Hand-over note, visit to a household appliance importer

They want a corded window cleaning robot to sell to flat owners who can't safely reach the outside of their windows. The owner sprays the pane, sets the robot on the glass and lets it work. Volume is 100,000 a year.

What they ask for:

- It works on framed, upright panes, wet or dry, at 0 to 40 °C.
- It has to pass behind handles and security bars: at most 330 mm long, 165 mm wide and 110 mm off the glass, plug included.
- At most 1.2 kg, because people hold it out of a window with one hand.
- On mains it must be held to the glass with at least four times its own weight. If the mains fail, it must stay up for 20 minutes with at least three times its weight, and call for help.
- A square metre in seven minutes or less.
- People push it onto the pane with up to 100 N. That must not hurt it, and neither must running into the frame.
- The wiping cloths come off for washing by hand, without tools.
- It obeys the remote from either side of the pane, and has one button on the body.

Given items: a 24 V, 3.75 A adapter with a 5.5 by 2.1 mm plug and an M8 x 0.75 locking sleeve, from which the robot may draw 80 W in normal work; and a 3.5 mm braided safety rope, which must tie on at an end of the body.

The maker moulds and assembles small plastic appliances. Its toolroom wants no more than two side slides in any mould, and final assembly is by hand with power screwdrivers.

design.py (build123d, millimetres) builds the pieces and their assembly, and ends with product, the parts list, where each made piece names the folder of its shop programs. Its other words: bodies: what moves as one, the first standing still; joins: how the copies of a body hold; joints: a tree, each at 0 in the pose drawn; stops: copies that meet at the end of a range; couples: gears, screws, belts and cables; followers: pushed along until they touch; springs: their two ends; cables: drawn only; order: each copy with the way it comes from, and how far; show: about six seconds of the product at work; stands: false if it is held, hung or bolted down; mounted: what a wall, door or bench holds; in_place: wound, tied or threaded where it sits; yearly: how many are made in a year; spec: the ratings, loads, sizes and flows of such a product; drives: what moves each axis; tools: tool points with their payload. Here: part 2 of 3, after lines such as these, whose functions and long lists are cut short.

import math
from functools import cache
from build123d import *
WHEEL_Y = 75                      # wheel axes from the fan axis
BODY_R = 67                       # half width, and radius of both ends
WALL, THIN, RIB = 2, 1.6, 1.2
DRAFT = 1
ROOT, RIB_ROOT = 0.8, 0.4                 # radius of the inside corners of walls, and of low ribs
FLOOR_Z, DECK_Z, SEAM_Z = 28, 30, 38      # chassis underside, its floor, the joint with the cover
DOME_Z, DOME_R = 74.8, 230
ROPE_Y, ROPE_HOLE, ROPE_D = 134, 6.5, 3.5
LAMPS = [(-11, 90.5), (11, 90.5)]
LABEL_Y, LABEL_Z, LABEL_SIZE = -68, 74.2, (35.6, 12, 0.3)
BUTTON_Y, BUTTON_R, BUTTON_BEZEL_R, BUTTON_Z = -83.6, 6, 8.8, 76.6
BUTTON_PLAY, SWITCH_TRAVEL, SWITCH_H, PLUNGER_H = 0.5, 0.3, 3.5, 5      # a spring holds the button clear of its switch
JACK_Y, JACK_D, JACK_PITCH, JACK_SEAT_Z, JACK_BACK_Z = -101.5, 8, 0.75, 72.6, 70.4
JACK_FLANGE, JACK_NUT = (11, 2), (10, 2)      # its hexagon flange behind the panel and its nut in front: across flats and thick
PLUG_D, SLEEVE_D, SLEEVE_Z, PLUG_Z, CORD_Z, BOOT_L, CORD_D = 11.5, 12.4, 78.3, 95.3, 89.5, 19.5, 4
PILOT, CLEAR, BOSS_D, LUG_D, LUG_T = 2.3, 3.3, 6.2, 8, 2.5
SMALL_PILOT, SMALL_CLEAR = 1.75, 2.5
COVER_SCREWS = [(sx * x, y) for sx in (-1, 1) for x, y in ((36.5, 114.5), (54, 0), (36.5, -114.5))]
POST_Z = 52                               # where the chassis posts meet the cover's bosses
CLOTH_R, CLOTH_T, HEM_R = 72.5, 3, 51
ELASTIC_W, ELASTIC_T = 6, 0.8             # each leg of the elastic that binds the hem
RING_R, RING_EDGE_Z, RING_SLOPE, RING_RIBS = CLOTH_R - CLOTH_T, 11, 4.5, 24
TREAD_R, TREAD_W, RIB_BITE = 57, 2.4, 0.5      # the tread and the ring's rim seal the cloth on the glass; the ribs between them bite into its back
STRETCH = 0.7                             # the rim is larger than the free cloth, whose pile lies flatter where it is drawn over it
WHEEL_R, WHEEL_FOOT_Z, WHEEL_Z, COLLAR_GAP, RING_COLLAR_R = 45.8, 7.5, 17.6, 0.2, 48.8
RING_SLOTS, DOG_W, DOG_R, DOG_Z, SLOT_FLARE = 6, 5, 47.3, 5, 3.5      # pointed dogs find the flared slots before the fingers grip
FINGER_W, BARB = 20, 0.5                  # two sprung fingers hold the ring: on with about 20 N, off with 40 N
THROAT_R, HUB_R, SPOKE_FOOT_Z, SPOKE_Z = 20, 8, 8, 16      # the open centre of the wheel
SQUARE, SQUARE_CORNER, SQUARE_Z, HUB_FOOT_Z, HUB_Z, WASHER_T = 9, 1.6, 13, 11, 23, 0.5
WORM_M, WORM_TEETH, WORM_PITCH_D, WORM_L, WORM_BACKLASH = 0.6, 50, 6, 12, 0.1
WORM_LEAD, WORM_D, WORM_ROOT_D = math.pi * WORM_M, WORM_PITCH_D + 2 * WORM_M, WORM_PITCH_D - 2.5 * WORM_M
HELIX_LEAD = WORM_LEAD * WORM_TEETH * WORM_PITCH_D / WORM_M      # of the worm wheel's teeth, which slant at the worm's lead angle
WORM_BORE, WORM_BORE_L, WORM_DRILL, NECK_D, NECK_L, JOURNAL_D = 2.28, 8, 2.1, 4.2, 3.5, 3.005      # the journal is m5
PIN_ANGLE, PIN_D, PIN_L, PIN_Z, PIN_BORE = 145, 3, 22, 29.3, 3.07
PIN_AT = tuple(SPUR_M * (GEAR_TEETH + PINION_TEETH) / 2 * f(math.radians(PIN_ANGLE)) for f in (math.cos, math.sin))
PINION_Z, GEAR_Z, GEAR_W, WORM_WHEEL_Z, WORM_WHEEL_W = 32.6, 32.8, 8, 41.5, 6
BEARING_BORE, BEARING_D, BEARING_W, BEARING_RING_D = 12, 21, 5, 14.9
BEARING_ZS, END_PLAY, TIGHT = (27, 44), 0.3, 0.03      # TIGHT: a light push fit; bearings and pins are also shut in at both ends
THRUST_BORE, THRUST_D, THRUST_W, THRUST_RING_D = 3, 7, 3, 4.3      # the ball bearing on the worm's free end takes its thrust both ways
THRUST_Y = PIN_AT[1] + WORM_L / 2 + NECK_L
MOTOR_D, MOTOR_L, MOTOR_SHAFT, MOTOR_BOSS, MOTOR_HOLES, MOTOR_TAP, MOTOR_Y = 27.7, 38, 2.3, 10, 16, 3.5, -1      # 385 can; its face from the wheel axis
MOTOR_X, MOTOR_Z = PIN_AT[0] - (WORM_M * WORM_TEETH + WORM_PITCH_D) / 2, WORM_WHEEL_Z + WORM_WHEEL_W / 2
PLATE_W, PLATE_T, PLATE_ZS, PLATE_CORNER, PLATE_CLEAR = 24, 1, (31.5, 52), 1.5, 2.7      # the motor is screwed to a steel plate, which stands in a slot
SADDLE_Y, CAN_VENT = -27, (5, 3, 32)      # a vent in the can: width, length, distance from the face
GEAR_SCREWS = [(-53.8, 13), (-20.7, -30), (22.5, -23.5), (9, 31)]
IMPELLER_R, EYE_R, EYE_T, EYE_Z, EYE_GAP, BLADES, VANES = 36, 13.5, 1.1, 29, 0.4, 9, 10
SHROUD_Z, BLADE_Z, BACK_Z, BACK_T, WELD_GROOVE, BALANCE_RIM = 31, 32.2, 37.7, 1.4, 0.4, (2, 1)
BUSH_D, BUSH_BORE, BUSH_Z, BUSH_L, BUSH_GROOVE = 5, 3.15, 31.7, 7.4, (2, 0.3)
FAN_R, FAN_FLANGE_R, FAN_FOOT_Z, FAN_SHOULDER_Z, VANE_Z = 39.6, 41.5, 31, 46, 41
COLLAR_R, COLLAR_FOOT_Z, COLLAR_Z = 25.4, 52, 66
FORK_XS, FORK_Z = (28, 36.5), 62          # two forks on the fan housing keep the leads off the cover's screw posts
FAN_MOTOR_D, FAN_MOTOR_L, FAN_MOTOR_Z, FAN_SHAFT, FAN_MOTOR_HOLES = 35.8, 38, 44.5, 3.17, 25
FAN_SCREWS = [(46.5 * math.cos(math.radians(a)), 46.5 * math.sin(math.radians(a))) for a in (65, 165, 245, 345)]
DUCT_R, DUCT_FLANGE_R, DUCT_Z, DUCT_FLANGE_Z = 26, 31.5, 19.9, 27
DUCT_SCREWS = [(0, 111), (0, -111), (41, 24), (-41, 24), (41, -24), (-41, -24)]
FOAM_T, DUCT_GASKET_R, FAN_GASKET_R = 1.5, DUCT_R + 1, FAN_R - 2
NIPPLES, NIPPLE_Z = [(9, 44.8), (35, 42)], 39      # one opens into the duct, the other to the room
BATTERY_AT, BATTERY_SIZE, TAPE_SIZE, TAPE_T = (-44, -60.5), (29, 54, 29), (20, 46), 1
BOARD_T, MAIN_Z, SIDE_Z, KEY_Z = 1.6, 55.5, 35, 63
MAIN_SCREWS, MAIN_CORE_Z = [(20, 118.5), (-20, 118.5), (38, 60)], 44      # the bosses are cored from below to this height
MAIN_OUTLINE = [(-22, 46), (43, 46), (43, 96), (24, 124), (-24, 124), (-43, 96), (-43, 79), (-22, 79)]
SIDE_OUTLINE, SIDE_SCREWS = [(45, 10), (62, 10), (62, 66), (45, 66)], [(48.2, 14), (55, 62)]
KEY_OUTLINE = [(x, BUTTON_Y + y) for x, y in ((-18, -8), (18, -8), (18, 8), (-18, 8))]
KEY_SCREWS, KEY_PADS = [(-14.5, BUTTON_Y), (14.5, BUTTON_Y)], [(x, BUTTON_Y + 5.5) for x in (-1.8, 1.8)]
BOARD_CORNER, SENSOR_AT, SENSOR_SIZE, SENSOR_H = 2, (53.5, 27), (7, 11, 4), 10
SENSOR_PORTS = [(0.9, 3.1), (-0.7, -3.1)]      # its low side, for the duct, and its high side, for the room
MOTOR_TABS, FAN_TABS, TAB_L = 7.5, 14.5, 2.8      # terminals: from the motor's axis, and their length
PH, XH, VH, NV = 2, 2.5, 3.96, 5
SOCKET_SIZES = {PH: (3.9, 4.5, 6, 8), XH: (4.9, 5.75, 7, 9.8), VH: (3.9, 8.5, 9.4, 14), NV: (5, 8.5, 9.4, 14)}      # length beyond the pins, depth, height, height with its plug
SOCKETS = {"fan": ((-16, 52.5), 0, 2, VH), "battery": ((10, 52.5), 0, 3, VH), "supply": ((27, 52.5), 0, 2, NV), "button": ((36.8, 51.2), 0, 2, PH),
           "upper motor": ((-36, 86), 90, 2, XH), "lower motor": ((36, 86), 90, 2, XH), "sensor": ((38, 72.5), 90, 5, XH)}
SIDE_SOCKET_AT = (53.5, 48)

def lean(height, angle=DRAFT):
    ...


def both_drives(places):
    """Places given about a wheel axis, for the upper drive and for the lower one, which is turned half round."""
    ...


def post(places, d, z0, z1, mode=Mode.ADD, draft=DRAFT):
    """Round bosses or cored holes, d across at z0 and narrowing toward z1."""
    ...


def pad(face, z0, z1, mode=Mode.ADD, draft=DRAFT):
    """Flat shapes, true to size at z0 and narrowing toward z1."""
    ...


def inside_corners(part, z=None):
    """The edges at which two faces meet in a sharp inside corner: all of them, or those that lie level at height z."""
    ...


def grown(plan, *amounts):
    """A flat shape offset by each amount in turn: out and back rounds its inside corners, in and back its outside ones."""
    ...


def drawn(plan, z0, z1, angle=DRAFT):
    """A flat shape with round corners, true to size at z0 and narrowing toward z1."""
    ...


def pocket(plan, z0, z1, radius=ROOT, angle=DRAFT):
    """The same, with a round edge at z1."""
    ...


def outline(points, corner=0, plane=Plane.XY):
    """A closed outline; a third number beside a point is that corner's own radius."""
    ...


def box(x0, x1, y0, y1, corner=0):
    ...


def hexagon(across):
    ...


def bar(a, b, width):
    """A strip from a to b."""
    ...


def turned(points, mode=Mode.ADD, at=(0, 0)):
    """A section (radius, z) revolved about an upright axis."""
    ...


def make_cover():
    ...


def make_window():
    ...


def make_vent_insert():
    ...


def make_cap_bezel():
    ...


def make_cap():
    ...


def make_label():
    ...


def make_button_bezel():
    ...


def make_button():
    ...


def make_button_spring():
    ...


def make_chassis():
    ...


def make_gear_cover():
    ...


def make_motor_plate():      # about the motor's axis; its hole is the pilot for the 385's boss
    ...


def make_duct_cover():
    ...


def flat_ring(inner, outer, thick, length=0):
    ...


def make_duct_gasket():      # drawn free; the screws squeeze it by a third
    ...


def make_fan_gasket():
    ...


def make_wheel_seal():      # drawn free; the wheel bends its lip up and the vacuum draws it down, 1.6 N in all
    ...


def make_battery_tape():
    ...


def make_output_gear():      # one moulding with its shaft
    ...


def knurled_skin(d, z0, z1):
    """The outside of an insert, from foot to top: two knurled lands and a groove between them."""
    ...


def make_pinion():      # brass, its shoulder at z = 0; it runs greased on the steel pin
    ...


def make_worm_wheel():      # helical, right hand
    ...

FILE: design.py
@cache
def make_worm():      # one start, right hand; the motor's shaft stops on the floor of its bore
    floor, end = WORM_L - WORM_BORE_L, -NECK_L - THRUST_W
    slope = math.tan(math.radians(20))
    width = lambda d: WORM_LEAD / 4 + (d - WORM_PITCH_D) / 2 * slope
    groove = outline([(d / 2, way * width(d)) for d, way in ((WORM_ROOT_D, -1), (WORM_D + 0.4, -1), (WORM_D + 0.4, 1), (WORM_ROOT_D, 1))], plane=Plane.XZ)
    with BuildPart() as one_turn:
        with BuildLine() as path:
            Helix(WORM_LEAD, WORM_LEAD, WORM_PITCH_D / 2)
        sweep(groove, path.line, is_frenet=True)
    with BuildPart() as p:
        turned([(0, end), (JOURNAL_D / 2 - 0.3, end), (JOURNAL_D / 2, end + 0.3), (JOURNAL_D / 2, -NECK_L), (NECK_D / 2, -NECK_L), (NECK_D / 2, 0),
                (WORM_D / 2 - 0.5, 0), (WORM_D / 2, 0.5), (WORM_D / 2, WORM_L - 0.5), (WORM_D / 2 - 0.5, WORM_L), (WORM_BORE / 2 + 0.3, WORM_L), (WORM_BORE / 2, WORM_L - 0.3),
                (WORM_BORE / 2, floor + 0.6), (WORM_DRILL / 2, floor + 0.6), (WORM_DRILL / 2, floor), (0, floor)])
        for k in range(-4, 4):
            add(Pos(0, 0, WORM_L / 2 + k * WORM_LEAD) * one_turn.part, mode=Mode.SUBTRACT)
    return p.part


# ---- Wheels

def wedge(half_outline, section):
    """A dog or its slot, on the +x side: half its outline (y, z) as seen from outside, and its section (radius, z)."""
    with BuildPart() as p:
        extrude(outline(half_outline + [(-y, z) for y, z in half_outline[::-1]], plane=Plane.YZ), RING_R, dir=(1, 0, 0))
        turned(section, Mode.INTERSECT)
    return p.part


def wheel_finger():
    """The barbed end of the finger on the +y side. Its back is a 45 degree ramp, so the ring pulls off by hand."""
    r, z = WHEEL_R, WHEEL_FOOT_Z
    tip = r + COLLAR_GAP + BARB
    with BuildPart() as p:
        turned([(r - 1.5, z + 1), (r - 0.12, z + 1), (r - 0.13, z + COLLAR_GAP + 0.13), (tip, z - BARB), (tip - 0.02, z - BARB - 0.3), (r - 0.2, z - 2.6), (r - 1.5, z - 2.6)])
        pad(box(-FINGER_W / 2, FINGER_W / 2, 0, 2 * r), 0, SPOKE_Z, Mode.INTERSECT, 0)
    return p.part


def between_spokes(inner, outer, width):
    """The plan of the room between two neighbouring spokes of this width."""
    half = 180 / RING_SLOTS
    apex = polar(width / 2 / math.sin(math.radians(half)), half)
    with BuildSketch() as s:
        Circle(outer)
        Circle(inner, mode=Mode.SUBTRACT)
        add(outline([tuple(apex + polar(reach, angle))[:2] for reach, angle in ((0, 0), (2 * outer, 0), (2 * outer, 2 * half))]), mode=Mode.INTERSECT)
        fillet(s.vertices(), 1.5 * ROOT)
    return s.sketch


@cache
def make_wheel():      # the vacuum presses its flange on the unbroken rim of the ring's collar
    r, flange, half = WHEEL_R, RING_COLLAR_R + 0.1, SQUARE / 2 + 0.08
    dog = wedge([(DOG_W / 2, SPOKE_Z), (DOG_W / 2 - 0.12, WHEEL_FOOT_Z), (0.5, DOG_Z)], [(r - 1.1, SPOKE_Z), (DOG_R, SPOKE_Z), (DOG_R - 0.15, DOG_Z), (r - 0.9, DOG_Z)])
    room = pocket(between_spokes(HUB_R - 0.2, r - 1.15, 2.2), WHEEL_FOOT_Z - 3, SPOKE_Z)
    throat = drawn(between_spokes(HUB_R + 1.2, THROAT_R, 5), SPOKE_Z, WHEEL_Z, -DRAFT)
    with BuildPart() as p:
        turned([(0, HUB_FOOT_Z), (5, HUB_FOOT_Z, ROOT), (5.1, SPOKE_FOOT_Z), (r - 5, SPOKE_FOOT_Z), (r - 3, WHEEL_FOOT_Z), (r - 0.5, WHEEL_FOOT_Z), (r - 0.12, WHEEL_FOOT_Z + 1),
                (r, SPOKE_Z, ROOT - 0.1), (flange, SPOKE_Z), (flange - 0.05, WHEEL_Z), (HUB_R, WHEEL_Z, ROOT), (HUB_R - 0.12, HUB_Z), (0, HUB_Z)])
        with PolarLocations(0, 2):
            add(wheel_finger())
        with PolarLocations(0, RING_SLOTS):
            add([room, throat], mode=Mode.SUBTRACT)
            add(dog)
        slits = [Pos(way * (FINGER_W / 2 + 1.1), 0) * box(-1.1, 1.1, r - 5, r + 1.5) for way in (1, -1)]
        for turn in (0, 180):
            pad([slit.rotate(Axis.Z, turn) for slit in slits], WHEEL_FOOT_Z - 0.5, SPOKE_Z, Mode.SUBTRACT)
        pad(box(-half, half, -half, half, SQUARE_CORNER), HUB_Z + 0.5, SQUARE_Z, Mode.SUBTRACT, 0.5)
        post([(0, 0)], CLEAR, HUB_FOOT_Z, SQUARE_Z, Mode.SUBTRACT, 0)
    return p.part


def ring_roof(r):
    """The height of the ring's top face at radius r."""
    return RING_EDGE_Z + lean(RING_R - r, RING_SLOPE)


def ring_rib():
    inner, rim, low = RING_COLLAR_R - 0.6, RING_R + STRETCH - TREAD_W, CLOTH_T - RIB_BITE
    outer = rim + TREAD_W / 2
    with BuildPart() as p:
        pad(box(inner, outer, -0.6, 0.6), SPOKE_Z, low - 1, draft=0.5)
        turned([(inner - 1, WHEEL_FOOT_Z + 0.8), (TREAD_R - TREAD_W / 2, CLOTH_T + 0.5), (TREAD_R, CLOTH_T + 0.5), (TREAD_R + 1.5, low), (rim - 1.7, low),
                (rim - 0.2, CLOTH_T + 1.2), (outer - 0.2, CLOTH_T + 1.2), (outer - 0.2, RING_EDGE_Z - 1.3), (inner - 1, ring_roof(inner) - 0.8)], Mode.INTERSECT)
    return p.part


@cache
def make_ring():
    bore, collar, r, top, half = WHEEL_R + COLLAR_GAP, RING_COLLAR_R, RING_R + STRETCH, SPOKE_Z, DOG_W / 2 + 0.1
    inside, rim, under = TREAD_R - TREAD_W, r - TREAD_W, lambda at: ring_roof(at) - THIN
    slot = wedge([(half - 0.05, WHEEL_FOOT_Z - 1), (half, top - SLOT_FLARE), (half + SLOT_FLARE + 1, top + 1)],
                 [(bore - 1, WHEEL_FOOT_Z - 1), (DOG_R + 0.1, WHEEL_FOOT_Z - 1), (DOG_R + 0.2, top + 1), (bore - 1, top + 1)])
    with BuildPart() as p:
        turned([(r, CLOTH_T, 1.2), (r - 0.1, ring_roof(r), 3), (collar, ring_roof(collar)), (collar - 0.1, top), (bore + 0.55, top), (bore + 0.12, top - 0.8),
                (bore, WHEEL_FOOT_Z), (collar - 0.1, WHEEL_FOOT_Z), (collar, under(collar)), (inside, under(inside)), (inside + 0.1, CLOTH_T),
                (TREAD_R - 0.1, CLOTH_T), (TREAD_R, under(TREAD_R)), (rim, under(rim), 1), (rim + 0.1, CLOTH_T)])
        with PolarLocations(0, RING_RIBS, 180 / RING_RIBS):
            add(ring_rib())
        with PolarLocations(0, RING_SLOTS):
            add(slot, mode=Mode.SUBTRACT)
    return p.part


def hem_top(r):
    """The cloth's outside over the ring's roof; it lies level under the elastic."""
    return ring_roof(max(r, HEM_R + ELASTIC_W)) + CLOTH_T / math.cos(math.radians(RING_SLOPE))


@cache
def make_cloth():      # a bonnet; the gathers of its hem are drawn smooth
    t, r = CLOTH_T, RING_R
    with BuildPart() as p:
        turned([(0, 0), (r + t, 0, t + 1.2), (r + t, hem_top(r + t), t + 3), *[(at, hem_top(at)) for at in (HEM_R + ELASTIC_W, HEM_R)], (HEM_R, ring_roof(HEM_R)), (r, RING_EDGE_Z, 3), (r, t, 1.2), (0, t)])
    return p.part


def make_hem_elastic():
    """Folded over the cloth's edge and sewn on stretched, so that it sinks into the pile and gathers the hem."""
    r, end, t = HEM_R, HEM_R + ELASTIC_W, ELASTIC_T
    with BuildPart() as p:
        turned([(end, ring_roof(end)), (r - t, ring_roof(r - t), t), (r - t, hem_top(r - t) + t / 2, t), (end, hem_top(end) + t / 2),
                (end, hem_top(end) - t / 2), (r, hem_top(r) - t / 2), (r, ring_roof(r) + t), (end, ring_roof(end) + t)])
    return p.part


# ---- Fan

def polar(r, angle):
    return Vector(r, 0).rotate(Axis.Z, angle)


def blade(more=0.0):
    """One backward-curved blade in plan; it leaves the rim at 46 degrees."""
    with BuildSketch() as s:
        SlotArc(Edge.make_three_point_arc(polar(EYE_R + 2, 0), polar(25, -34), polar(IMPELLER_R - 1.4, -52)), 1.2 + 2 * more)
    return s.sketch


def bush_skin():
    return knurled_skin(BUSH_D, BUSH_Z, BUSH_Z + BUSH_L)


def make_impeller_bush():      # pressed on against a flat anvil, on which the shaft's end stops
    r, top = BUSH_BORE / 2, BUSH_Z + BUSH_L
    with BuildPart() as p:
        turned([(r, BUSH_Z), *bush_skin(), (r + 0.3, top), (r, top - 0.3)])
    return p.part


@cache
def make_impeller():      # moulded round its bush; the rim on its back is trimmed in balancing
    r, top, (wide, high) = IMPELLER_R, BACK_Z + BACK_T, BALANCE_RIM
    with BuildPart() as one:
        pad(blade(), BACK_Z, BLADE_Z - 0.1, draft=0.7)
        pad(blade(-0.3), BLADE_Z - 0.1, BLADE_Z - WELD_GROOVE, draft=15)      # the weld bead
    with BuildPart() as p:
        turned([*bush_skin()[::-1], (BUSH_D - 0.3, BUSH_Z), (BUSH_D, BACK_Z, 1), (r, BACK_Z), (r - 0.05, top + high), (r - wide, top + high), (r - wide - high, top, 1),
                (BUSH_D + 0.7, top, 0.7), (BUSH_D + 0.6, top + high), (BUSH_D - 1.4, top + high), (BUSH_D - 1.5, top, 0.7)])
        with PolarLocations(0, BLADES):
            add(one.part)
        fillet(inside_corners(p.part, BACK_Z), BACK_T / 2)
    return p.part


@cache
def make_shroud():      # grooves locate the blades for ultrasonic welding, and trap the flash beside each bead
    with BuildPart() as groove:
        pad(blade(-0.03), BLADE_Z, BLADE_Z - WELD_GROOVE, draft=0)
    with BuildPart() as p:
        turned([(EYE_R, EYE_Z), (EYE_R + EYE_T, EYE_Z), (EYE_R + EYE_T + 0.05, SHROUD_Z, 0.3), (IMPELLER_R - 0.03, SHROUD_Z), (IMPELLER_R, BLADE_Z), (EYE_R + 0.06, BLADE_Z, 0.9)])
        with PolarLocations(0, BLADES):
            add(groove.part, mode=Mode.SUBTRACT)
    return p.part


def fan_room():
    """The section (radius, z) of the fan housing at the middle of its skirt and shoulder."""
    skirt = FAN_R - 0.3 - THIN / 2
    return [(skirt, FAN_FOOT_Z), (skirt, FAN_SHOULDER_Z - 0.5, 3.2), (COLLAR_R - 0.9, COLLAR_FOOT_Z + 0.9), (COLLAR_R - 0.9, COLLAR_FOOT_Z)]


def fan_vanes(cup, floor):
    """They turn the swirl into pressure, and carry the motor's cup. Their roots flare into cup and shoulder, and end just under the skin of each."""
    (r0, z0), (r1, z1) = (COLLAR_R - 0.6, COLLAR_FOOT_Z + 0.03), (FAN_R - 0.3 - THIN, FAN_SHOULDER_Z - 0.97)
    shoulder, side = lambda r: (r, z0 + (z1 - z0) * (r - r0) / (r1 - r0)), cup + THIN - 0.03
    with BuildSketch() as plan:
        SlotArc(Edge.make_three_point_arc(polar(FAN_R + 1, 0), polar(29, 19), polar(cup - 1, 27)), 1.5)
    with BuildPart() as p:
        turned([(0, VANE_Z - 8), (side - 0.2, VANE_Z - 8), shoulder(side + 0.2), shoulder(FAN_R + 4), (FAN_R + 4, COLLAR_Z), (0, COLLAR_Z)])
        with PolarLocations(0, VANES):
            add(drawn(plan.sketch, COLLAR_FOOT_Z + 4, VANE_Z - 1.5, 0.7))
        fillet(inside_corners(p.part), THIN / 2 - 0.1)
        turned([(side + 3, VANE_Z), (FAN_R - 0.3 - THIN / 2, VANE_Z), *fan_room()[1:], (cup + 0.8, COLLAR_FOOT_Z), (cup + 0.8, floor + 1.2), (side - 0.1, floor + 1.2)], Mode.INTERSECT)
    return p.part


@cache
def make_fan_housing():
    cup, floor, top = FAN_MOTOR_D / 2 + 0.15, FAN_MOTOR_Z - WALL, COLLAR_FOOT_Z + 4
    with BuildPart() as fork:
        for x in FORK_XS:
            pad(box(x - 0.6, x + 0.6, -2.5, 2.5, 0.4), FORK_Z, FAN_SHOULDER_Z - 1, draft=-0.7)
        turned([(0, FAN_FOOT_Z), *fan_room(), (0, COLLAR_FOOT_Z)], Mode.SUBTRACT)
    with BuildSketch() as lugs:
        Circle(FAN_R - 0.03)
        add([bar(place, (0, 0), 2.4) for place in FAN_SCREWS])
        with Locations(FAN_SCREWS):
            Circle(BOSS_D / 2 + 1.7)
    with BuildPart() as p:
        # Hollow lugs sit over the chassis bosses
        add(drawn(grown(lugs.sketch, ROOT, -ROOT), FAN_FOOT_Z, SEAM_Z + LUG_T, 1.3))
        post([(0, 0)], 2 * FAN_R - THIN, FAN_FOOT_Z, SEAM_Z + LUG_T, Mode.SUBTRACT)
        turned([(FAN_R - THIN, FAN_FOOT_Z), (FAN_FLANGE_R, FAN_FOOT_Z), (FAN_FLANGE_R - 0.03, FAN_FOOT_Z + THIN), (FAN_R, FAN_FOOT_Z + THIN, ROOT), (FAN_R - 0.3, FAN_SHOULDER_Z, 4),
                (COLLAR_R, COLLAR_FOOT_Z + THIN, 2), (COLLAR_R - 0.2, COLLAR_Z), (COLLAR_R - 1.5, COLLAR_Z), (COLLAR_R - 1.7, COLLAR_FOOT_Z),
                (COLLAR_R - 0.6, COLLAR_FOOT_Z), (FAN_R - 0.3 - THIN, FAN_SHOULDER_Z - 1, 2.4)])
        # The motor stands in a cup; the air rises between cup and collar
        turned([(6.6, floor), (cup + THIN, floor, 1), (cup + THIN + 0.2, COLLAR_FOOT_Z), (cup + THIN + 0.1, top), (cup + 0.6, top), (cup + 0.12, top - 1), (cup, FAN_MOTOR_Z, ROOT), (6.6, FAN_MOTOR_Z)])
        add(fan_vanes(cup, floor))
        with PolarLocations(0, 2):
            add(fork.part)
        post(FAN_SCREWS, BOSS_D + 0.3, SEAM_Z, FAN_FOOT_Z, Mode.SUBTRACT, -DRAFT)
        post(FAN_SCREWS, CLEAR, SEAM_Z, SEAM_Z + LUG_T, Mode.SUBTRACT, 0)
        post([(way * FAN_MOTOR_HOLES / 2, 0) for way in (1, -1)], CLEAR, floor, FAN_MOTOR_Z, Mode.SUBTRACT, 0)
        post([(0, way * FAN_MOTOR_HOLES / 2) for way in (1, -1)], 5, floor, FAN_MOTOR_Z, Mode.SUBTRACT, 0)
        for turn in (90, 270):
            pad(box(COLLAR_R - 3, COLLAR_R + 3, -5, 5).rotate(Axis.Z, turn), COLLAR_Z - 3, COLLAR_Z + 1, Mode.SUBTRACT, -5)
    return p.part


# ---- Boards

def bare_board(shape, holes, d):
    with BuildPart() as p:
        pad(shape, 0, BOARD_T, draft=0)
        post(holes, d, 0, BOARD_T, Mode.SUBTRACT, 0)
    return p.part


def make_main_board():
    with BuildPart() as p:
        add(bare_board(outline(MAIN_OUTLINE, BOARD_CORNER), MAIN_SCREWS, CLEAR))
        post([(x + pitch * (k - (ways - 1) / 2), y) for (x, y), _, ways, pitch in SOCKETS.values() if pitch in (VH, NV) for k in range(ways)], 1.7, 0, BOARD_T, Mode.SUBTRACT, 0)
    return p.part


def make_sensor_board():
    return bare_board(outline(SIDE_OUTLINE, BOARD_CORNER), SIDE_SCREWS, SMALL_CLEAR)


def make_button_board():
    return bare_board(outline(KEY_OUTLINE, BOARD_CORNER), KEY_SCREWS, SMALL_CLEAR)


# ---- Bought parts

@cache
def make_screw(d, length, head, tip):
    """A pan head screw with a cross recess."""
    high = 0.83 * d
    with BuildPart() as p:
        turned([(0, -length), (d / 10 if tip > 1 else d / 2 - tip, -length), (d / 2, tip - length), (d / 2, 0), (head / 2, 0), (head / 2, high * 0.55), (head / 3, high), (0, high)])
        with BuildSketch(Plane.XY.offset(high)):
            Rectangle(head / 2, d / 5)
            Rectangle(d / 5, head / 2)
        extrude(amount=-high / 2, mode=Mode.SUBTRACT)
    return p.part


def make_washer():
    return flat_ring(1.6, 3.5, WASHER_T)


def make_bearing_inner(bore, ring_d, width):
    return flat_ring(bore / 2, ring_d / 2, width)


def make_bearing_outer(ring_d, d, width):
    inner, r = ring_d / 2 + 0.1, d / 2
    land = (inner + r) / 2
    with BuildPart() as p:
        turned([(inner, 0.3), (land, 0.3), (land, 0), (r - 0.15, 0), (r, 0.15), (r, width - 0.15), (r - 0.15, width), (land, width), (land, width - 0.3), (inner, width - 0.3)])
    return p.part


def make_pin():
    r = PIN_D / 2
    with BuildPart() as p:
        turned([(0, 0), (r - 0.3, 0), (r, 0.3), (r, PIN_L - 0.3), (r - 0.3, PIN_L), (0, PIN_L)])
    return p.part


def motor_can(d, length, boss, shaft, tabs):
    """A brushed motor's can: its face on z = 0, its vented end and two terminals toward -z."""
    r, bore = d / 2, shaft / 2 + 0.02
    with BuildPart() as p:
        turned([(bore, 2.5), (boss / 2, 2.5, 0.5), (boss / 2, 0), (r, 0, 0.8), (r, -length, 0.4), (boss / 2, -length), (boss / 2 - 0.5, -length - 2.5, 0.8), (bore, -length - 2.5),
                (bore, -length + 2), (r - 4.5, -length + 2), (r - 4.5, -2.5), (bore, -2.5)])
        with BuildSketch(Plane.XY.offset(-length)):
            with PolarLocations(0, 4, 45):
                SlotArc(Edge.make_circle(boss / 2 + 2.2, start_angle=-22, end_angle=22), 1.6)
        extrude(amount=2, mode=Mode.SUBTRACT)
        for x in (-tabs, tabs):
            pad(box(x - 0.25, x + 0.25, -1.4, 1.4), -length, -length - TAB_L, draft=0)
    return p.part


def motor_rotor(d, length, shaft, reach):
    """The armature and its shaft, which stands reach beyond the face."""
    r, s = d / 2 - 5, shaft / 2
    with BuildPart() as p:
        turned([(0, reach), (s - 0.3, reach), (s - 0.12, reach - 0.6), (s, reach - 0.9), (s, -2.6), (s + 1.5, -2.6), (s + 1.5, -7), (r, -7), (r, -length + 11), (s + 2, -length + 11),
                (s + 2, -length + 2.1), (s, -length + 2.1), (s, -length - 2.8), (0, -length - 2.8)])
    return p.part


def make_drive_motor():
    with BuildPart() as p:
        add(motor_can(MOTOR_D, MOTOR_L, MOTOR_BOSS, MOTOR_SHAFT, MOTOR_TABS))
        with Locations((0, 0, -CAN_VENT[2])):
            Box(CAN_VENT[0], 2 * MOTOR_D, CAN_VENT[1], mode=Mode.SUBTRACT)
        post([(way * MOTOR_HOLES / 2, 0) for way in (1, -1)], 2.5, 0, -MOTOR_TAP, Mode.SUBTRACT, 0)
    return p.part


def make_drive_rotor():
    return motor_rotor(MOTOR_D, MOTOR_L, MOTOR_SHAFT, PIN_AT[1] - WORM_L / 2 + WORM_BORE_L - MOTOR_Y)


def make_fan_motor():
    with BuildPart() as p:
        add(motor_can(FAN_MOTOR_D, FAN_MOTOR_L, 13, FAN_SHAFT, FAN_TABS))
        post([(way * FAN_MOTOR_HOLES / 2, 0) for way in (1, -1)], 3, 0, -5.5, Mode.SUBTRACT, 0)
        post([(0, way * FAN_MOTOR_HOLES / 2) for way in (1, -1)], 4, 0, -3, Mode.SUBTRACT, 0)
    return p.part


def make_fan_rotor():
    return motor_rotor(FAN_MOTOR_D, FAN_MOTOR_L, FAN_SHAFT, FAN_MOTOR_Z - BUSH_Z)


def make_battery():
    """Four 14500 cells, two by two, and their protection board, in shrink film."""
    width, length, height = BATTERY_SIZE
    with BuildPart() as p:
        with BuildSketch(Plane.XZ):
            with Locations((0, height / 2)):
                RectangleRounded(width, height, 7)
        extrude(amount=length / 2, both=True)
        fillet(p.faces().filter_by(Axis.Y).edges(), 1)
    return p.part


def make_jack():
    """5.5 x 2.1 panel jack, fitted from behind with its leads on; its M8 x 0.75 barrel takes the panel nut and then the plug's sleeve."""
    r, z = JACK_D / 2, JACK_SEAT_Z
    with BuildPart() as p:
        pad(hexagon(JACK_FLANGE[0]), JACK_BACK_Z, JACK_BACK_Z - JACK_FLANGE[1], draft=0)
        post([(0, 0)], JACK_D - 1, z - 5, z, Mode.SUBTRACT, 0)
        turned([(0, z - 10.5), (r - 0.6, z - 10.5), (r - 0.6, z - 8), (r, z - 8), (r, SLEEVE_Z - 0.8), (2.8, SLEEVE_Z - 0.8), (2.8, z - 5), (1, z - 5), (1, z + 3), (0, z + 3)])
        for x in (-2, 2):
            pad(box(x - 0.2, x + 0.2, -1.2, 1.2), z - 10.5, z - 10.5 - TAB_L - 1, draft=0)
    return p.part


def make_jack_nut():
    with BuildPart() as p:
        pad(hexagon(JACK_NUT[0]), 0, JACK_NUT[1], draft=0)
        post([(0, 0)], JACK_D, 0, JACK_NUT[1], Mode.SUBTRACT, 0)
    return p.part


def make_plug_sleeve():
    r, z = SLEEVE_D / 2, JACK_SEAT_Z + JACK_NUT[1]
    with BuildPart() as p:
        turned([(JACK_D / 2, z), (r - 0.3, z), (r, z + 0.3), (r, SLEEVE_Z - 1.2), (r - 0.5, SLEEVE_Z - 1), (r - 0.5, SLEEVE_Z), (2.75, SLEEVE_Z), (2.75, SLEEVE_Z - 0.7), (JACK_D / 2, SLEEVE_Z - 0.7)])
        with BuildSketch(Plane.XY.offset(z)):
            with PolarLocations(r, 30):
                Rectangle(0.5, 0.5, rotation=45)
        extrude(amount=SLEEVE_Z - z, mode=Mode.SUBTRACT)
    return p.part


def make_power_plug():
    """The right-angle plug, with a ribbed boot where the cord leaves."""
    r, ribs = PLUG_D / 2, [BOOT_L - 2.7 * k for k in range(4)][::-1]
    boot = [(0, 0), (4.2, 0)]
    for k, y in enumerate(ribs):
        top = 4 - 0.25 * k
        boot += [(top + 0.1, y - 2.7), (top - 1, y - 2.7), (top - 1, y - 1.5), (top - 0.05, y - 1.5)]
    with BuildPart() as p:
        turned([(0, JACK_SEAT_Z + 3.5), (1.05, JACK_SEAT_Z + 3.5), (1.05, JACK_SEAT_Z - 4.5), (2.75, JACK_SEAT_Z - 4.5), (2.75, SLEEVE_Z), (r, SLEEVE_Z, 0.5),
                (r, SLEEVE_Z + 5), (r - 0.3, SLEEVE_Z + 5.4), (r - 0.3, PLUG_Z, 2.5), (0, PLUG_Z)])
        revolve(Pos(0, 0, CORD_Z) * outline([(x, -y) for x, y in boot + [(3.1, BOOT_L), (0, BOOT_L)]]), Axis((0, 0, CORD_Z), (0, 1, 0)))
    return p.part


def make_switch():
    with BuildPart() as p:
        pad(box(-3, 3, -3, 3), 0, SWITCH_H, draft=0)
        post([(0, 0)], 3.6, 2 - SWITCH_TRAVEL, SWITCH_H, Mode.SUBTRACT, 0)
    return p.part


def make_switch_plunger():
    with BuildPart() as p:
        post([(0, 0)], 3.5, 2, PLUNGER_H, draft=0)
    return p.part


def make_lamp():
    """A 3 mm lamp on a nylon spacer; its tip lies flush in the window."""
    tip = DOME_Z - MAIN_Z - BOARD_T - 0.4
    with BuildPart() as p:
        turned([(0, 0), (2, 0), (2, tip - 5.2), (1.9, tip - 5.2), (1.9, tip - 4.2), (1.5, tip - 4.2), (1.5, tip, 1.4), (0, tip)])
    return p.part


def socket_size(ways, pitch):
    """Length, depth and height of a JST socket, and the height of its plug when seated."""
    ends, *others = SOCKET_SIZES[pitch]
    return pitch * (ways - 1) + ends, *others


def plug_outline(ways, pitch, more):
    length, depth, _, _ = socket_size(ways, pitch)
    x, y = length / 2 - 0.85 + more, depth / 2 - 0.85 + more
    key = x - 1.6
    return outline([(-x, -y), (x, -y), (x, y), (key, y), (key, y + 0.5), (-key, y + 0.5), (-key, y), (-x, y)])


def make_socket(ways, pitch):
    length, depth, high, _ = socket_size(ways, pitch)
    with BuildPart() as p:
        pad(box(-length / 2, length / 2, -depth / 2, depth / 2), 0, high, draft=0)
        pad(plug_outline(ways, pitch, 0), 2, high, Mode.SUBTRACT, 0)
    return p.part


def make_plug(ways, pitch):
    length, depth, _, high = socket_size(ways, pitch)
    with BuildPart() as p:
        pad(plug_outline(ways, pitch, TIGHT / 2), 2, high, draft=0)
        pad(box(-length / 2, length / 2, -depth / 2 + 0.85, depth / 2 - 0.85), high - 0.9, high, draft=0)
    return p.part


def make_pressure_sensor():
    width, length, high = SENSOR_SIZE
    with BuildPart() as p:
        pad(box(-width / 2, width / 2, -length / 2, length / 2), 0, high, draft=0)
        post(SENSOR_PORTS, 3.1, high, SENSOR_H, draft=0)
        post(SENSOR_PORTS, 1, SENSOR_H, high, Mode.SUBTRACT, 0)
    return p.part


# ---- Places

HANG_Z = WHEEL_Y + CLOTH_R
ON_GLASS = Pos(0, 0, HANG_Z) * Rot(90, 0, 0)      # the pane is the plane y = 0, and the body hangs upright on it
WHEELS = [ON_GLASS * Rot(0, 0, turn) * Pos(0, WHEEL_Y) for turn in (0, 180)]
MOTOR = Pos(MOTOR_X, MOTOR_Y, MOTOR_Z) * Rot(-90, 0, 0)
WORM = Pos(MOTOR_X, PIN_AT[1] + WORM_L / 2, MOTOR_Z) * Rot(90, 0, 0)
THRUST = Pos(MOTOR_X, THRUST_Y, MOTOR_Z) * Rot(-90, 0, 0)
FAN_MOTOR = ON_GLASS * Pos(0, 0, FAN_MOTOR_Z) * Rot(180, 0, 0)
MAIN_TOP, SIDE_TOP, KEY_TOP = MAIN_Z + BOARD_T, SIDE_Z + BOARD_T, KEY_Z + BOARD_T
OUT, IN, UP = [0, -1, 0], [0, 1, 0], [0, 0, 1]      # away from the glass, toward it, up the pane


def at(place, z, turn=0, flip=False):
    return ON_GLASS * Pos(*place, z) * Rot(180 * flip, 0, turn)


def socket_places(ways, pitch):
    return [at(place, MAIN_TOP, turn) for place, turn, *kind in SOCKETS.values() if kind == [ways, pitch]] + [at(SIDE_SOCKET_AT, SIDE_TOP, 90)] * (ways == 5)


def world(x, y, z):
    return [round(x, 3), round(-z, 3), round(HANG_Z + y, 3)]


def copies(name, *numbers):
    return [f"{name}-{k}" for k in numbers]


def cable(d, finish, points, first=None, last=None):
    """A lead on the body through these points; first and last are the ways it starts and ends."""
    spots, through = [Vector(p) for p in points], []
    for k, p in enumerate(spots):
        ways = [(b - a).normalized() for a, b in zip(spots[max(k - 1, 0):], spots[max(k - 1, 0) + 1:k + 2])]
        way = Vector(first if k == 0 and first else last if k == len(spots) - 1 and last else sum(ways, Vector())).normalized()
        through.append(["body", world(*p), [round(way.X, 3), round(-way.Z, 3), round(way.Y, 3)]])
    return {"d": d, "finish": finish, "through": through}


def leads(d, colours, socket, route, ends, last):
    """Leads that rise from one plug, run side by side along route and part to their ends."""
    (x, y), turn, ways, pitch = socket
    plug, row, out = Vector(x, y, MAIN_TOP + socket_size(ways, pitch)[3]), Vector(1, 0).rotate(Axis.Z, turn), []
    line = [plug, *map(Vector, route), sum((Vector(end[0]) for end in ends), Vector()) / ways]
    across = [Vector(a.Y - b.Y, b.X - a.X).normalized() * (d + 0.3) for a, b in zip(line, line[2:])]
    across[-1] *= 1.8
    for k, (colour, end) in enumerate(zip(colours, ends)):
        side = k - (ways - 1) / 2
        out.append(cable(d, colour + " plastic", [plug + row * pitch * side, *(p + step * side for p, step in zip(line[1:], across)), *end], (0, 0, 1), last))
    return out


def service_loop(centre, radius, z0, z1):
    """One turn of spare lead over the lower gear cover, so that the cover can lie beside the chassis while it is plugged in."""
    return [(centre[0] + radius * math.cos(k * math.pi / 4), centre[1] - radius * math.sin(k * math.pi / 4), z0 + (z1 - z0) * k / 8) for k in range(8)]

def harness():
    down, pair = (0, 0, -1), ("red", "black")
    tab_y, xs = WHEEL_Y + MOTOR_Y - MOTOR_L - TAB_L, (-MOTOR_TABS, MOTOR_TABS)
    fan_z, jack_z, fork = FAN_MOTOR_Z + FAN_MOTOR_L + 1.6, JACK_SEAT_Z - 13.3, sum(FORK_XS) / 2
    side_top, pack_y = SIDE_TOP + socket_size(5, XH)[3], BATTERY_AT[1] + BATTERY_SIZE[1] / 2
    duct_port, room_port = [(SENSOR_AT[0] + x, SENSOR_AT[1] + y, SIDE_TOP + SENSOR_H) for x, y in SENSOR_PORTS]
    return [
        *leads(1.8, pair, SOCKETS["fan"], [(-14, 48.5, 78.5)], [[(x * 0.9, 26, 82), (x, 1.4, fan_z)] for x in (-FAN_TABS, FAN_TABS)], (0, -1, 0)),
        *leads(1.3, pair, SOCKETS["upper motor"], [(-35, 77, 73.5), (-39, 61, 69), (-40.5, 42, 64.5)],
               [[(MOTOR_X + x * 0.7, tab_y - 4, 60), (MOTOR_X + x, tab_y - 7, 51), (MOTOR_X + x, tab_y, MOTOR_Z)] for x in xs], (0, 1, 0)),
        # This pair is counted from the other end of its plug, so that it lies untwisted
        *leads(1.3, pair[::-1], (SOCKETS["lower motor"][0], 270, 2, XH), [(40, 76, 72.5), (46.5, 74, 56.5), (43.5, 65.5, 50.5), (44, 43, 47), (43.5, 27, 46), (44.5, 10, 48), (43, -8, 50)],
               [[(x * 0.8 - MOTOR_X, 10 - tab_y, 48), (x - MOTOR_X, -tab_y, MOTOR_Z)] for x in xs], (0, -1, 0)),
        *leads(1, ("white",) * 5, SOCKETS["sensor"], [(36.5, 63, 73), (42.5, 60, 59.5)],
               [[(51.5, SIDE_SOCKET_AT[1] + XH * k, 56), (SIDE_SOCKET_AT[0], SIDE_SOCKET_AT[1] + XH * k, side_top)] for k in range(-2, 3)], down),
        *leads(1.6, ("red", "white", "black"), SOCKETS["battery"], [(0.5, 45.5, 78.5), (-13, 35.5, 71), (-33, 13.5, 60), (-fork, 0, 56), (-37, -17, 54)],
               [[(BATTERY_AT[0] + x, pack_y, 53)] for x in (-2, 0, 2)], (0, -1, 0)),
        *leads(1, ("white",) * 2, SOCKETS["button"], [(35, 45, 72), (32, 24, 68), (fork, 0, 60), (26, -28, 62), *service_loop((0, -47), 17, 66, 63), (9.5, -51, 62), (3.5, -65.5, 61)],
               [[(x, y + 5, KEY_Z - 5), (x, y, KEY_Z)] for x, y in KEY_PADS], (0, 0, 1)),
        *leads(1.8, pair, SOCKETS["supply"], [(26.5, 41, 79), (26.5, 27, 71.5), (fork, 0, 56), (25, -28, 58), *service_loop((0, -48), 20, 58, 56.5), (17, -53, 55), (8, -70, 55.5)],
               [[(x * 1.5, JACK_Y + 13, 56.5), (x, JACK_Y + 1.2, jack_z)] for x in (-2, 2)], (0, -1, 0)),
        # The pressure sensor's tubes, 4 x 2, to the duct and to the room; each is pushed 5 mm over the nipple at both ends
        cable(4, "clear silicone", [(*NIPPLES[0], NIPPLE_Z), (14, 43, 54), (22, 43, 60), (39, 39, 63), (51, 34, 57.5), duct_port], (0, 0, 1), down),
        cable(4, "clear silicone", [(*NIPPLES[1], NIPPLE_Z), (37.6, 39.3, 55.6), (43.9, 33, 59.3), (50.2, 26.6, 55.6), room_port], (0, 0, 1), down),
    ]


def cord_and_rope():
    """The supply cord, and the safety rope: through the lower hole, round the rim, knotted, its spare length in a hank."""
    tip, y = -(WHEEL_Y + BODY_R), -ROPE_Y
    loop = [(1, tip - 4, 48), (0, y - 4, 50), (0, y, 45), (0, y, 40), (0, y, 32), (0, y - 0.3, 27.5), (0, y - 5, 24), (0, tip - 2.5, 30), (-1, tip - 3, 41), (0, tip - 7, 47)]
    coil = lambda centre, radius, pitch, turns: [(centre[0] + radius * math.cos(k * math.pi / 2), centre[1] - pitch * k / 4, centre[2] + radius * math.sin(k * math.pi / 2)) for k in range(4 * turns + 1)]
    hank = [(37 + r * math.cos(a), y, 47 + r * math.sin(a)) for a in (k * math.pi / 5 for k in range(5))
            for r, y in ((0, -196 - a), (-11, -208), (-8, -232), (-11, -258), (0, -270 + a), (11, -258), (8, -232), (11, -208))]
    return [cable(CORD_D, "black rubber", [(0, JACK_Y - BOOT_L, CORD_Z), (7, -146, CORD_Z), (20, -171, CORD_Z), (27, -196, CORD_Z), (27, -225, CORD_Z)], (0, -1, 0), (0, -1, 0)),
            cable(ROPE_D, "#c9803c fabric", loop + [(4, -156, 47), (13, -173, 47), (24, -195, 47), (27, -208, 47)]),
            cable(ROPE_D, "#c9803c fabric", coil((0, tip - 3, 47), 4, 3.6, 2)),
            cable(ROPE_D, "#c9803c fabric", hank + coil((37, -221, 47), 12, 3.8, 5))]


if __name__ == "__main__":
    screw, small_screw = make_screw(2.9, 9.5, 5.5, 2.32), make_screw(2.2, 6.5, 4.2, 1.76)
    inner_ring, outer_ring = make_bearing_inner(BEARING_BORE, BEARING_RING_D, BEARING_W), make_bearing_outer(BEARING_RING_D, BEARING_D, BEARING_W)
    lamp, vent_insert = make_lamp(), make_vent_insert()
    assembly = Compound(children=[
        ON_GLASS * make_chassis(),  # Chassis-1
        ON_GLASS * make_cover(),  # Cover-1
        ON_GLASS * make_window(),  # Window-1
        *[at((0, 0), 0, turn) * vent_insert for turn in (0, 180)],  # Vent insert
        ON_GLASS * make_cap_bezel(),  # Cap bezel-1
        at((0, 0), 0, 90) * make_cap(),  # Centre cap-1
        at((0, LABEL_Y), LABEL_Z) * make_label(),  # Label-1
        at((0, BUTTON_Y), 0) * make_button_bezel(),  # Button bezel-1
        at((0, BUTTON_Y), 0) * make_button(),  # Button-1
        at((0, BUTTON_Y), KEY_TOP + SWITCH_H) * make_button_spring(),  # Button spring-1
        at((0, 0), KEY_Z) * make_button_board(),  # Button board-1
        at((0, BUTTON_Y), KEY_TOP) * make_switch(),  # Tact switch-1
        at((0, BUTTON_Y), KEY_TOP) * make_switch_plunger(),  # Tact switch plunger-1
        at((0, JACK_Y), 0) * make_jack(),  # Power jack-1
        at((0, JACK_Y), JACK_SEAT_Z) * make_jack_nut(),  # Jack nut-1
        at((0, JACK_Y), 0) * make_plug_sleeve(),  # Power plug sleeve-1
        at((0, JACK_Y), 0) * make_power_plug(),  # Power plug-1
        *[wheel * make_cloth() for wheel in WHEELS],  # Cloth
        *[wheel * make_hem_elastic() for wheel in WHEELS],  # Hem elastic
        *[wheel * make_ring() for wheel in WHEELS],  # Cloth ring
        *[wheel * make_wheel() for wheel in WHEELS],  # Wheel
        *[wheel * make_wheel_seal() for wheel in WHEELS],  # Wheel seal
        *[wheel * make_output_gear() for wheel in WHEELS],  # Output gear
        *[wheel * Pos(0, 0, z) * inner_ring for wheel in WHEELS for z in BEARING_ZS],  # Bearing inner ring
        *[wheel * Pos(0, 0, z) * outer_ring for wheel in WHEELS for z in BEARING_ZS],  # Bearing outer ring
        *[wheel * Pos(*PIN_AT, PIN_Z) * make_pin() for wheel in WHEELS],  # Gear pin
        *[wheel * Pos(*PIN_AT, WORM_WHEEL_Z) * Rot(0, 0, PIN_ANGLE + 180) * make_pinion() for wheel in WHEELS],  # Pinion
        *[wheel * Pos(*PIN_AT, WORM_WHEEL_Z) * make_worm_wheel() for wheel in WHEELS],  # Worm wheel
        *[wheel * WORM * make_worm() for wheel in WHEELS],  # Worm
        *[wheel * THRUST * make_bearing_inner(THRUST_BORE, THRUST_RING_D, THRUST_W) for wheel in WHEELS],  # Worm bearing inner ring
        *[wheel * THRUST * make_bearing_outer(THRUST_RING_D, THRUST_D, THRUST_W) for wheel in WHEELS],  # Worm bearing outer ring
        *[wheel * MOTOR * make_motor_plate() for wheel in WHEELS],  # Motor plate
        *[wheel * MOTOR * make_drive_motor() for wheel in WHEELS],  # Drive motor
        *[wheel * MOTOR * make_drive_rotor() for wheel in WHEELS],  # Drive motor rotor
        *[wheel * make_gear_cover() for wheel in WHEELS],  # Gear cover
        ON_GLASS * make_duct_cover(),  # Duct cover-1
        at((0, 0), FLOOR_Z - FOAM_T) * make_duct_gasket(),  # Duct gasket-1
        at((0, 0), DECK_Z) * make_fan_gasket(),  # Fan gasket-1
        ON_GLASS * make_fan_housing(),  # Fan housing-1
        FAN_MOTOR * make_fan_motor(),  # Fan motor-1
        FAN_MOTOR * make_fan_rotor(),  # Fan motor rotor-1
        ON_GLASS * make_impeller_bush(),  # Impeller bush-1
        ON_GLASS * make_impeller(),  # Impeller-1
        ON_GLASS * make_shroud(),  # Impeller shroud-1
        at(BATTERY_AT, DECK_Z) * make_battery_tape(),  # Battery tape-1
        at(BATTERY_AT, DECK_Z + TAPE_T) * make_battery(),  # Battery pack-1
        at((0, 0), MAIN_Z) * make_main_board(),  # Main board-1
        at((0, 0), SIDE_Z) * make_sensor_board(),  # Sensor board-1
        at(SENSOR_AT, SIDE_TOP) * make_pressure_sensor(),  # Pressure sensor-1
        at(LAMPS[0], MAIN_TOP) * lamp,  # Blue LED-1
        at(LAMPS[1], MAIN_TOP) * lamp,  # Amber LED-1
        *[place * make_socket(2, NV) for place in socket_places(2, NV)],  # Supply socket
        *[place * make_plug(2, NV) for place in socket_places(2, NV)],  # Supply plug
        *[place * make_socket(2, PH) for place in socket_places(2, PH)],  # Small two-way socket
        *[place * make_plug(2, PH) for place in socket_places(2, PH)],  # Small two-way plug
        *[place * make_socket(2, VH) for place in socket_places(2, VH)],  # Two-way power socket
        *[place * make_plug(2, VH) for place in socket_places(2, VH)],  # Two-way power plug
        *[place * make_socket(3, VH) for place in socket_places(3, VH)],  # Three-way power socket
        *[place * make_plug(3, VH) for place in socket_places(3, VH)],  # Three-way power plug
        *[place * make_socket(2, XH) for place in socket_places(2, XH)],  # Two-way socket
        *[place * make_plug(2, XH) for place in socket_places(2, XH)],  # Two-way plug
        *[place * make_socket(5, XH) for place in socket_places(5, XH)],  # Five-way socket
        *[place * make_plug(5, XH) for place in socket_places(5, XH)],  # Five-way plug
        *[at(place, SEAM_Z + LUG_T) * screw for place in both_drives(GEAR_SCREWS)],  # Gear cover screw
        *[at(place, SEAM_Z + LUG_T) * screw for place in FAN_SCREWS],  # Fan housing screw
        *[at(place, DUCT_FLANGE_Z - THIN, flip=True) * screw for place in DUCT_SCREWS],  # Duct screw
        *[at(place, MAIN_TOP) * screw for place in MAIN_SCREWS],  # Main board screw
        *[at(place, POST_Z - LUG_T, flip=True) * screw for place in COVER_SCREWS],  # Cover screw
        *[at(place, HUB_FOOT_Z - WASHER_T) * make_washer() for place in both_drives([(0, 0)])],  # Wheel washer
        *[at(place, HUB_FOOT_Z - WASHER_T, flip=True) * make_screw(2.9, 13, 5.5, 2.32) for place in both_drives([(0, 0)])],  # Wheel screw
        *[at(place, SIDE_TOP) * small_screw for place in SIDE_SCREWS],  # Sensor board screw
        *[at(place, KEY_Z, flip=True) * small_screw for place in KEY_SCREWS],  # Button board screw
        *[at((way * FAN_MOTOR_HOLES / 2, 0), FAN_MOTOR_Z - WALL, flip=True) * make_screw(3, 6, 5.6, 0.36) for way in (1, -1)],  # Fan motor screw
        *[wheel * MOTOR * Pos(way * MOTOR_HOLES / 2, 0, PLATE_T) * make_screw(2.5, 4, 5, 0.3) for wheel in WHEELS for way in (1, -1)],  # Drive motor screw
    ])


def made(folder, material, finish, **more):
    return {"folder": folder, "material": material, "finish": finish, **more}


def bought(name, finish, material, grams, **more):
    return {"bought": name, "finish": finish, "material": material, "grams": grams, **more}


def thread(male, d, pitch, start, end):
    return {"male": male, "d": d, "pitch": pitch, "from": start, "to": end}


def put(names, way, travel):
    return {"put": names, "from": way, "travel": travel}


def hinge(name, on, moves, place, axis):
    return {"name": name, "type": "hinge", "on": on, "moves": moves, "at": world(*place), "axis": axis}


def wheel_copies(k):
    return [f"{name}-{k}" for name in ("Cloth", "Hem elastic", "Cloth ring", "Wheel", "Wheel washer", "Wheel screw", "Output gear")] + copies("Bearing inner ring", 2 * k - 1, 2 * k)


def drive_steps(k):
    """One gearbox. Both meshes and the pin are packed with 2 g of PAO grease, NLGI 2, before the cover goes on."""
    way = 3 - 2 * k
    bearing, along = lambda n: [f"Bearing outer ring-{n}", f"Bearing inner ring-{n}"], [0, 0, way]
    return [put(bearing(2 * k - 1), OUT, 30), put([f"Gear pin-{k}"], OUT, 30), put([f"Output gear-{k}"], OUT, 45), put(bearing(2 * k), OUT, 20),
            {"group": f"motor {k}", "steps": [{"put": [f"Drive motor-{k}", f"Drive motor rotor-{k}"]}, put([f"Motor plate-{k}"], along, 25), put(copies("Drive motor screw", 2 * k - 1, 2 * k), along, 25),
                                              put([f"Worm-{k}"], along, 20), put([f"Worm bearing outer ring-{k}", f"Worm bearing inner ring-{k}"], along, 10)]},
            put([f"@motor {k}"], OUT, 35),
            # The worm wheel is moulded round its pinion, not pushed onto it
            {"group": f"worm wheel {k}", "steps": [{"put": [f"Pinion-{k}"]}, put([f"Worm wheel-{k}"], OUT, 10)]},
            # It turns a little as its slanted teeth slide into the worm
            {"put": [f"@worm wheel {k}"], "path": [[0, -WORM_WHEEL_W, 0], [0, -30, 0]], "lead": round(HELIX_LEAD), "at": world(way * PIN_AT[0], way * (WHEEL_Y + PIN_AT[1]), WORM_WHEEL_Z)},
            put([f"Gear cover-{k}"], OUT, 30), put(copies("Gear cover screw", *range(4 * k - 3, 4 * k + 1)), OUT, 35)]


BLACK, WHITE = "#121216 plastic", "#f4f4f8 plastic"
DRIVE_MOTOR = "RS-385 brushed DC motor 24 V 8 W, 6000 rpm, 12 mNm, with suppression capacitors"
FAN_DRIVE = "brushed DC fan motor, 35.8 x 38 can, 15 V 45 W, 20000 rpm, 16 mNm, with suppression capacitors"
LOCKING_PLUG, TACT_SWITCH = "right-angle DC plug 5.5 x 2.1 with locking sleeve, on the 24 V 3.75 A adapter's lead", "tact switch 6 x 6 x 5, 2.6 N"
SIDES = ((1, "upper", 1), (2, "lower", -1))
MAIN_SOCKETS = ["Supply socket-1", "Two-way power socket-1", "Three-way power socket-1", "Small two-way socket-1", *copies("Two-way socket", 1, 2), "Five-way socket-1"]
BODY_COPIES = [
    *[f"{name}-1" for name in ("Chassis", "Cover", "Window", "Cap bezel", "Centre cap", "Label", "Button bezel", "Button spring", "Button board", "Tact switch", "Power jack", "Jack nut",
                               "Power plug sleeve", "Power plug", "Duct cover", "Duct gasket", "Fan gasket", "Fan housing", "Fan motor", "Battery tape", "Battery pack",
                               "Main board", "Sensor board", "Pressure sensor", "Blue LED", "Amber LED")],
    *[f"{name}-{k}" for name in ("Vent insert", "Wheel seal", "Gear pin", "Drive motor", "Motor plate", "Worm bearing outer ring", "Gear cover",
                                "Sensor board screw", "Button board screw", "Fan motor screw") for k in (1, 2)],
    *[f"{name}-{k + 1}" for name, count in (("Bearing outer ring", 4), ("Drive motor screw", 4), ("Gear cover screw", 8), ("Fan housing screw", 4),
                                             ("Duct screw", 6), ("Main board screw", 3), ("Cover screw", 6)) for k in range(count)],
    *MAIN_SOCKETS, "Five-way socket-2"]
PLUGS = [name.replace("socket", "plug") for name in MAIN_SOCKETS + ["Five-way socket-2"]]

product = {
    "name": "Window cleaning robot",
    "yearly": 100000,
    "pieces": {
        "Chassis": made("chassis", "ABS", BLACK),
        "Cover": made("cover", "ABS", WHITE),
        "Window": made("window", "PC", "#0c0d1c plastic"),      # tinted, and clear to infrared
        "Vent insert": made("vent_insert", "ABS", BLACK),
        "Cap bezel": made("cap_bezel", "ABS", "chrome"),
        "Centre cap": made("centre_cap", "ABS", BLACK),
        "Label": made("label", "PET", BLACK),
        "Button bezel": made("button_bezel", "ABS", BLACK),
        "Button": made("button", "ABS", WHITE),
        "Button spring": made("button_spring", "stainless steel 304", "stainless steel"),
        "Cloth": made("cloth", "fabric", "#9a9d9a fabric"),
        "Cloth ring": made("cloth_ring", "PP", BLACK),
        "Wheel": made("wheel", "ABS", BLACK),
        "Wheel seal": made("wheel_seal", "rubber NBR", "black rubber"),
        "Output gear": made("output_gear", "PA6-GF30", "#e8e2cc plastic"),
        "Pinion": made("pinion", "brass C360", "brass"),
        "Worm wheel": made("worm_wheel", "acetal (POM)", WHITE),
        "Worm": made("worm", "brass C360", "brass"),
        "Motor plate": made("motor_plate", "galvanised steel DX51D", "zinc steel"),
        "Gear cover": made("gear_cover", "ABS", BLACK),
        "Duct cover": made("duct_cover", "ABS", BLACK),
        "Duct gasket": made("duct_gasket", "foam", "dark grey foam"),
        "Fan gasket": made("fan_gasket", "foam", "dark grey foam"),
        "Fan housing": made("fan_housing", "ABS", BLACK),
        "Impeller bush": made("impeller_bush", "brass C360", "brass"),
        "Impeller": made("impeller", "PA6-GF30", "dark grey plastic"),
        "Impeller shroud": made("impeller_shroud", "PA6-GF30", "dark grey plastic"),
        "Battery tape": made("battery_tape", "foam", "white foam"),
        "Main board": made("main_board", "FR4", "green plastic"),
        "Sensor board": made("sensor_board", "FR4", "green plastic"),
        "Button board": made("button_board", "FR4", "green plastic"),
        "Hem elastic": bought("fold-over elastic tape 15 x 0.8, a loop of 260 mm", "#9a9d9a fabric", "fabric", 1.5),
        "Drive motor": bought(DRIVE_MOTOR, "zinc steel", "steel", 50, threads=[thread(False, 2.5, 0.45, [way * MOTOR_HOLES / 2, 0, 0], [way * MOTOR_HOLES / 2, 0, -MOTOR_TAP]) for way in (1, -1)]),
        "Drive motor rotor": bought(DRIVE_MOTOR, "steel", "steel", 25),
        "Fan motor": bought(FAN_DRIVE, "zinc steel", "steel", 100, threads=[thread(False, 3, 0.5, [way * FAN_MOTOR_HOLES / 2, 0, 0], [way * FAN_MOTOR_HOLES / 2, 0, -5.5]) for way in (1, -1)]),
        "Fan motor rotor": bought(FAN_DRIVE, "steel", "steel", 50),
        "Battery pack": bought("lithium-ion battery pack 4S 14.8 V 1 Ah with protection and balancing board and thermistor", "#1550d0 plastic", "lithium cells", 95),
        "Power jack": bought("DC power jack 5.5 x 2.1, 5 A, rear mounting, threaded for a locking plug", "nickel", "brass", 4,
                             threads=[thread(True, JACK_D, JACK_PITCH, [0, 0, JACK_BACK_Z], [0, 0, SLEEVE_Z - 0.8])]),
        "Jack nut": bought("panel nut M8 x 0.75, 10 across flats", "nickel", "brass", 0.6, threads=[thread(False, JACK_D, JACK_PITCH, [0, 0, 0], [0, 0, JACK_NUT[1]])]),
        "Power plug": bought(LOCKING_PLUG, "black rubber", "PVC", 6),
        "Power plug sleeve": bought(LOCKING_PLUG, "chrome", "brass", 2, threads=[thread(False, JACK_D, JACK_PITCH, [0, 0, JACK_SEAT_Z + JACK_NUT[1]], [0, 0, SLEEVE_Z - 0.7])]),
        "Tact switch": bought(TACT_SWITCH, BLACK, "PA6", 0.2),
        "Tact switch plunger": bought(TACT_SWITCH, BLACK, "PA6", 0.1),
        "Blue LED": bought("blue LED lamp 3 mm 20 mA on a spacer", "#7fa8ff plastic", "epoxy", 0.3),
        "Amber LED": bought("amber LED lamp 3 mm 20 mA on a spacer", "#ffc830 plastic", "epoxy", 0.3),
        "Pressure sensor": bought("XGZP6897D differential pressure sensor, -5 to 5 kPa", BLACK, "PPS", 0.8),
        "Supply socket": bought("JST NV socket B02P-NV, 10 A", WHITE, "PA6", 0.9),
        "Supply plug": bought("JST NV plug NVR-02, 10 A", WHITE, "PA6", 0.9),
        "Small two-way socket": bought("JST PH socket B2B-PH-K-S, 2 A", WHITE, "PA6", 0.2),
        "Small two-way plug": bought("JST PH plug PHR-2, 2 A", WHITE, "PA6", 0.2),
        **{f"{word}-way power socket": bought(f"JST VH socket B{n}P-VH, 10 A", WHITE, "PA6", 0.4 * n) for n, word in ((2, "Two"), (3, "Three"))},
        **{f"{word}-way power plug": bought(f"JST VH plug VHR-{n}N, 10 A", WHITE, "PA6", 0.4 * n) for n, word in ((2, "Two"), (3, "Three"))},
        **{f"{word}-way socket": bought(f"JST XH socket B{n}B-XH-A, 3 A", WHITE, "PA6", 0.15 * n) for n, word in ((2, "Two"), (5, "Five"))},
        **{f"{word}-way plug": bought(f"JST XH plug XHP-{n}, 3 A", WHITE, "PA6", 0.15 * n) for n, word in ((2, "Two"), (5, "Five"))},
        **{f"Worm bearing {ring} ring": {"bought": "BEARING 683"} for ring in ("inner", "outer")},
        "Bearing inner ring": {"bought": "BEARING 6801"},      # the 2RS kind, whose seals keep the duct tight
        "Bearing outer ring": {"bought": "BEARING 6801"},
        "Gear pin": {"bought": "ISO2338 3x22"},
        "Wheel washer": {"bought": "ISO7089 M3"},
        **{f"{name} screw": {"bought": "TAPPING 2.9x9.5"} for name in ("Gear cover", "Fan housing", "Duct", "Main board", "Cover")},
        "Wheel screw": {"bought": "TAPPING 2.9x13"},      # locked by the thread that it forms in the nylon; the square carries the torque
        **{f"{name} screw": {"bought": "TAPPING 2.2x6.5"} for name in ("Sensor board", "Button board")},
        "Fan motor screw": {"bought": "ISO7045 M3x6"},      # with a nylon locking patch
        "Drive motor screw": {"bought": "ISO7045 M2.5x4"},      # with a nylon locking patch
    },
    # The upper cloth stands still on the pane, and the body swings about it while the lower cloth wipes.
    # In use the two change roles at every step, and so the robot walks
    "bodies": {
        "upper wheel": wheel_copies(1),
        "body": BODY_COPIES + PLUGS,
        "lower wheel": wheel_copies(2),
        **{f"{side} worm wheel": [f"Worm wheel-{k}", f"Pinion-{k}"] for k, side, _ in SIDES},
        **{f"{side} worm": [f"Worm-{k}", f"Worm bearing inner ring-{k}", f"Drive motor rotor-{k}"] for k, side, _ in SIDES},
        "fan": ["Impeller-1", "Impeller bush-1", "Impeller shroud-1", "Fan motor rotor-1"],
        "button": ["Button-1"],
        "plunger": ["Tact switch plunger-1"],
    },
    "joins": [
        ["Window-1", "Cover-1", "glue"], ["Label-1", "Cover-1", "glue"], ["Centre cap-1", "Cover-1", "snap"],
        ["Duct gasket-1", "Chassis-1", "glue"], ["Fan gasket-1", "Chassis-1", "glue"],
        ["Battery tape-1", "Chassis-1", "glue"], ["Battery pack-1", "Battery tape-1", "glue"],
        ["Impeller-1", "Impeller bush-1", "overmould"], ["Impeller bush-1", "Fan motor rotor-1", "press"], ["Impeller shroud-1", "Impeller-1", "weld"],
        ["Tact switch-1", "Button board-1", "solder"], ["Pressure sensor-1", "Sensor board-1", "solder"], ["Five-way socket-2", "Sensor board-1", "solder"],
        *[[name, "Main board-1", "solder"] for name in MAIN_SOCKETS + ["Blue LED-1", "Amber LED-1"]],
        *[[name, name.replace("plug", "socket"), "press"] for name in PLUGS],      # each is held by its friction lock
        *[join for k in (1, 2) for join in (
            [f"Hem elastic-{k}", f"Cloth-{k}", "sew"], [f"Cloth-{k}", f"Cloth ring-{k}", "press"],      # the elastic draws the cloth tight over the rim
            [f"Vent insert-{k}", "Cover-1", "snap"], [f"Cloth ring-{k}", f"Wheel-{k}", "snap"], [f"Wheel seal-{k}", "Duct cover-1", "glue"],
            [f"Worm wheel-{k}", f"Pinion-{k}", "overmould"],
            [f"Worm-{k}", f"Drive motor rotor-{k}", "press"], [f"Worm bearing inner ring-{k}", f"Worm-{k}", "press"], [f"Gear pin-{k}", "Chassis-1", "press"],
            [f"Bearing outer ring-{2 * k - 1}", "Chassis-1", "press"], [f"Bearing inner ring-{2 * k - 1}", f"Output gear-{k}", "press"], [f"Bearing inner ring-{2 * k}", f"Output gear-{k}", "press"])],
    ],
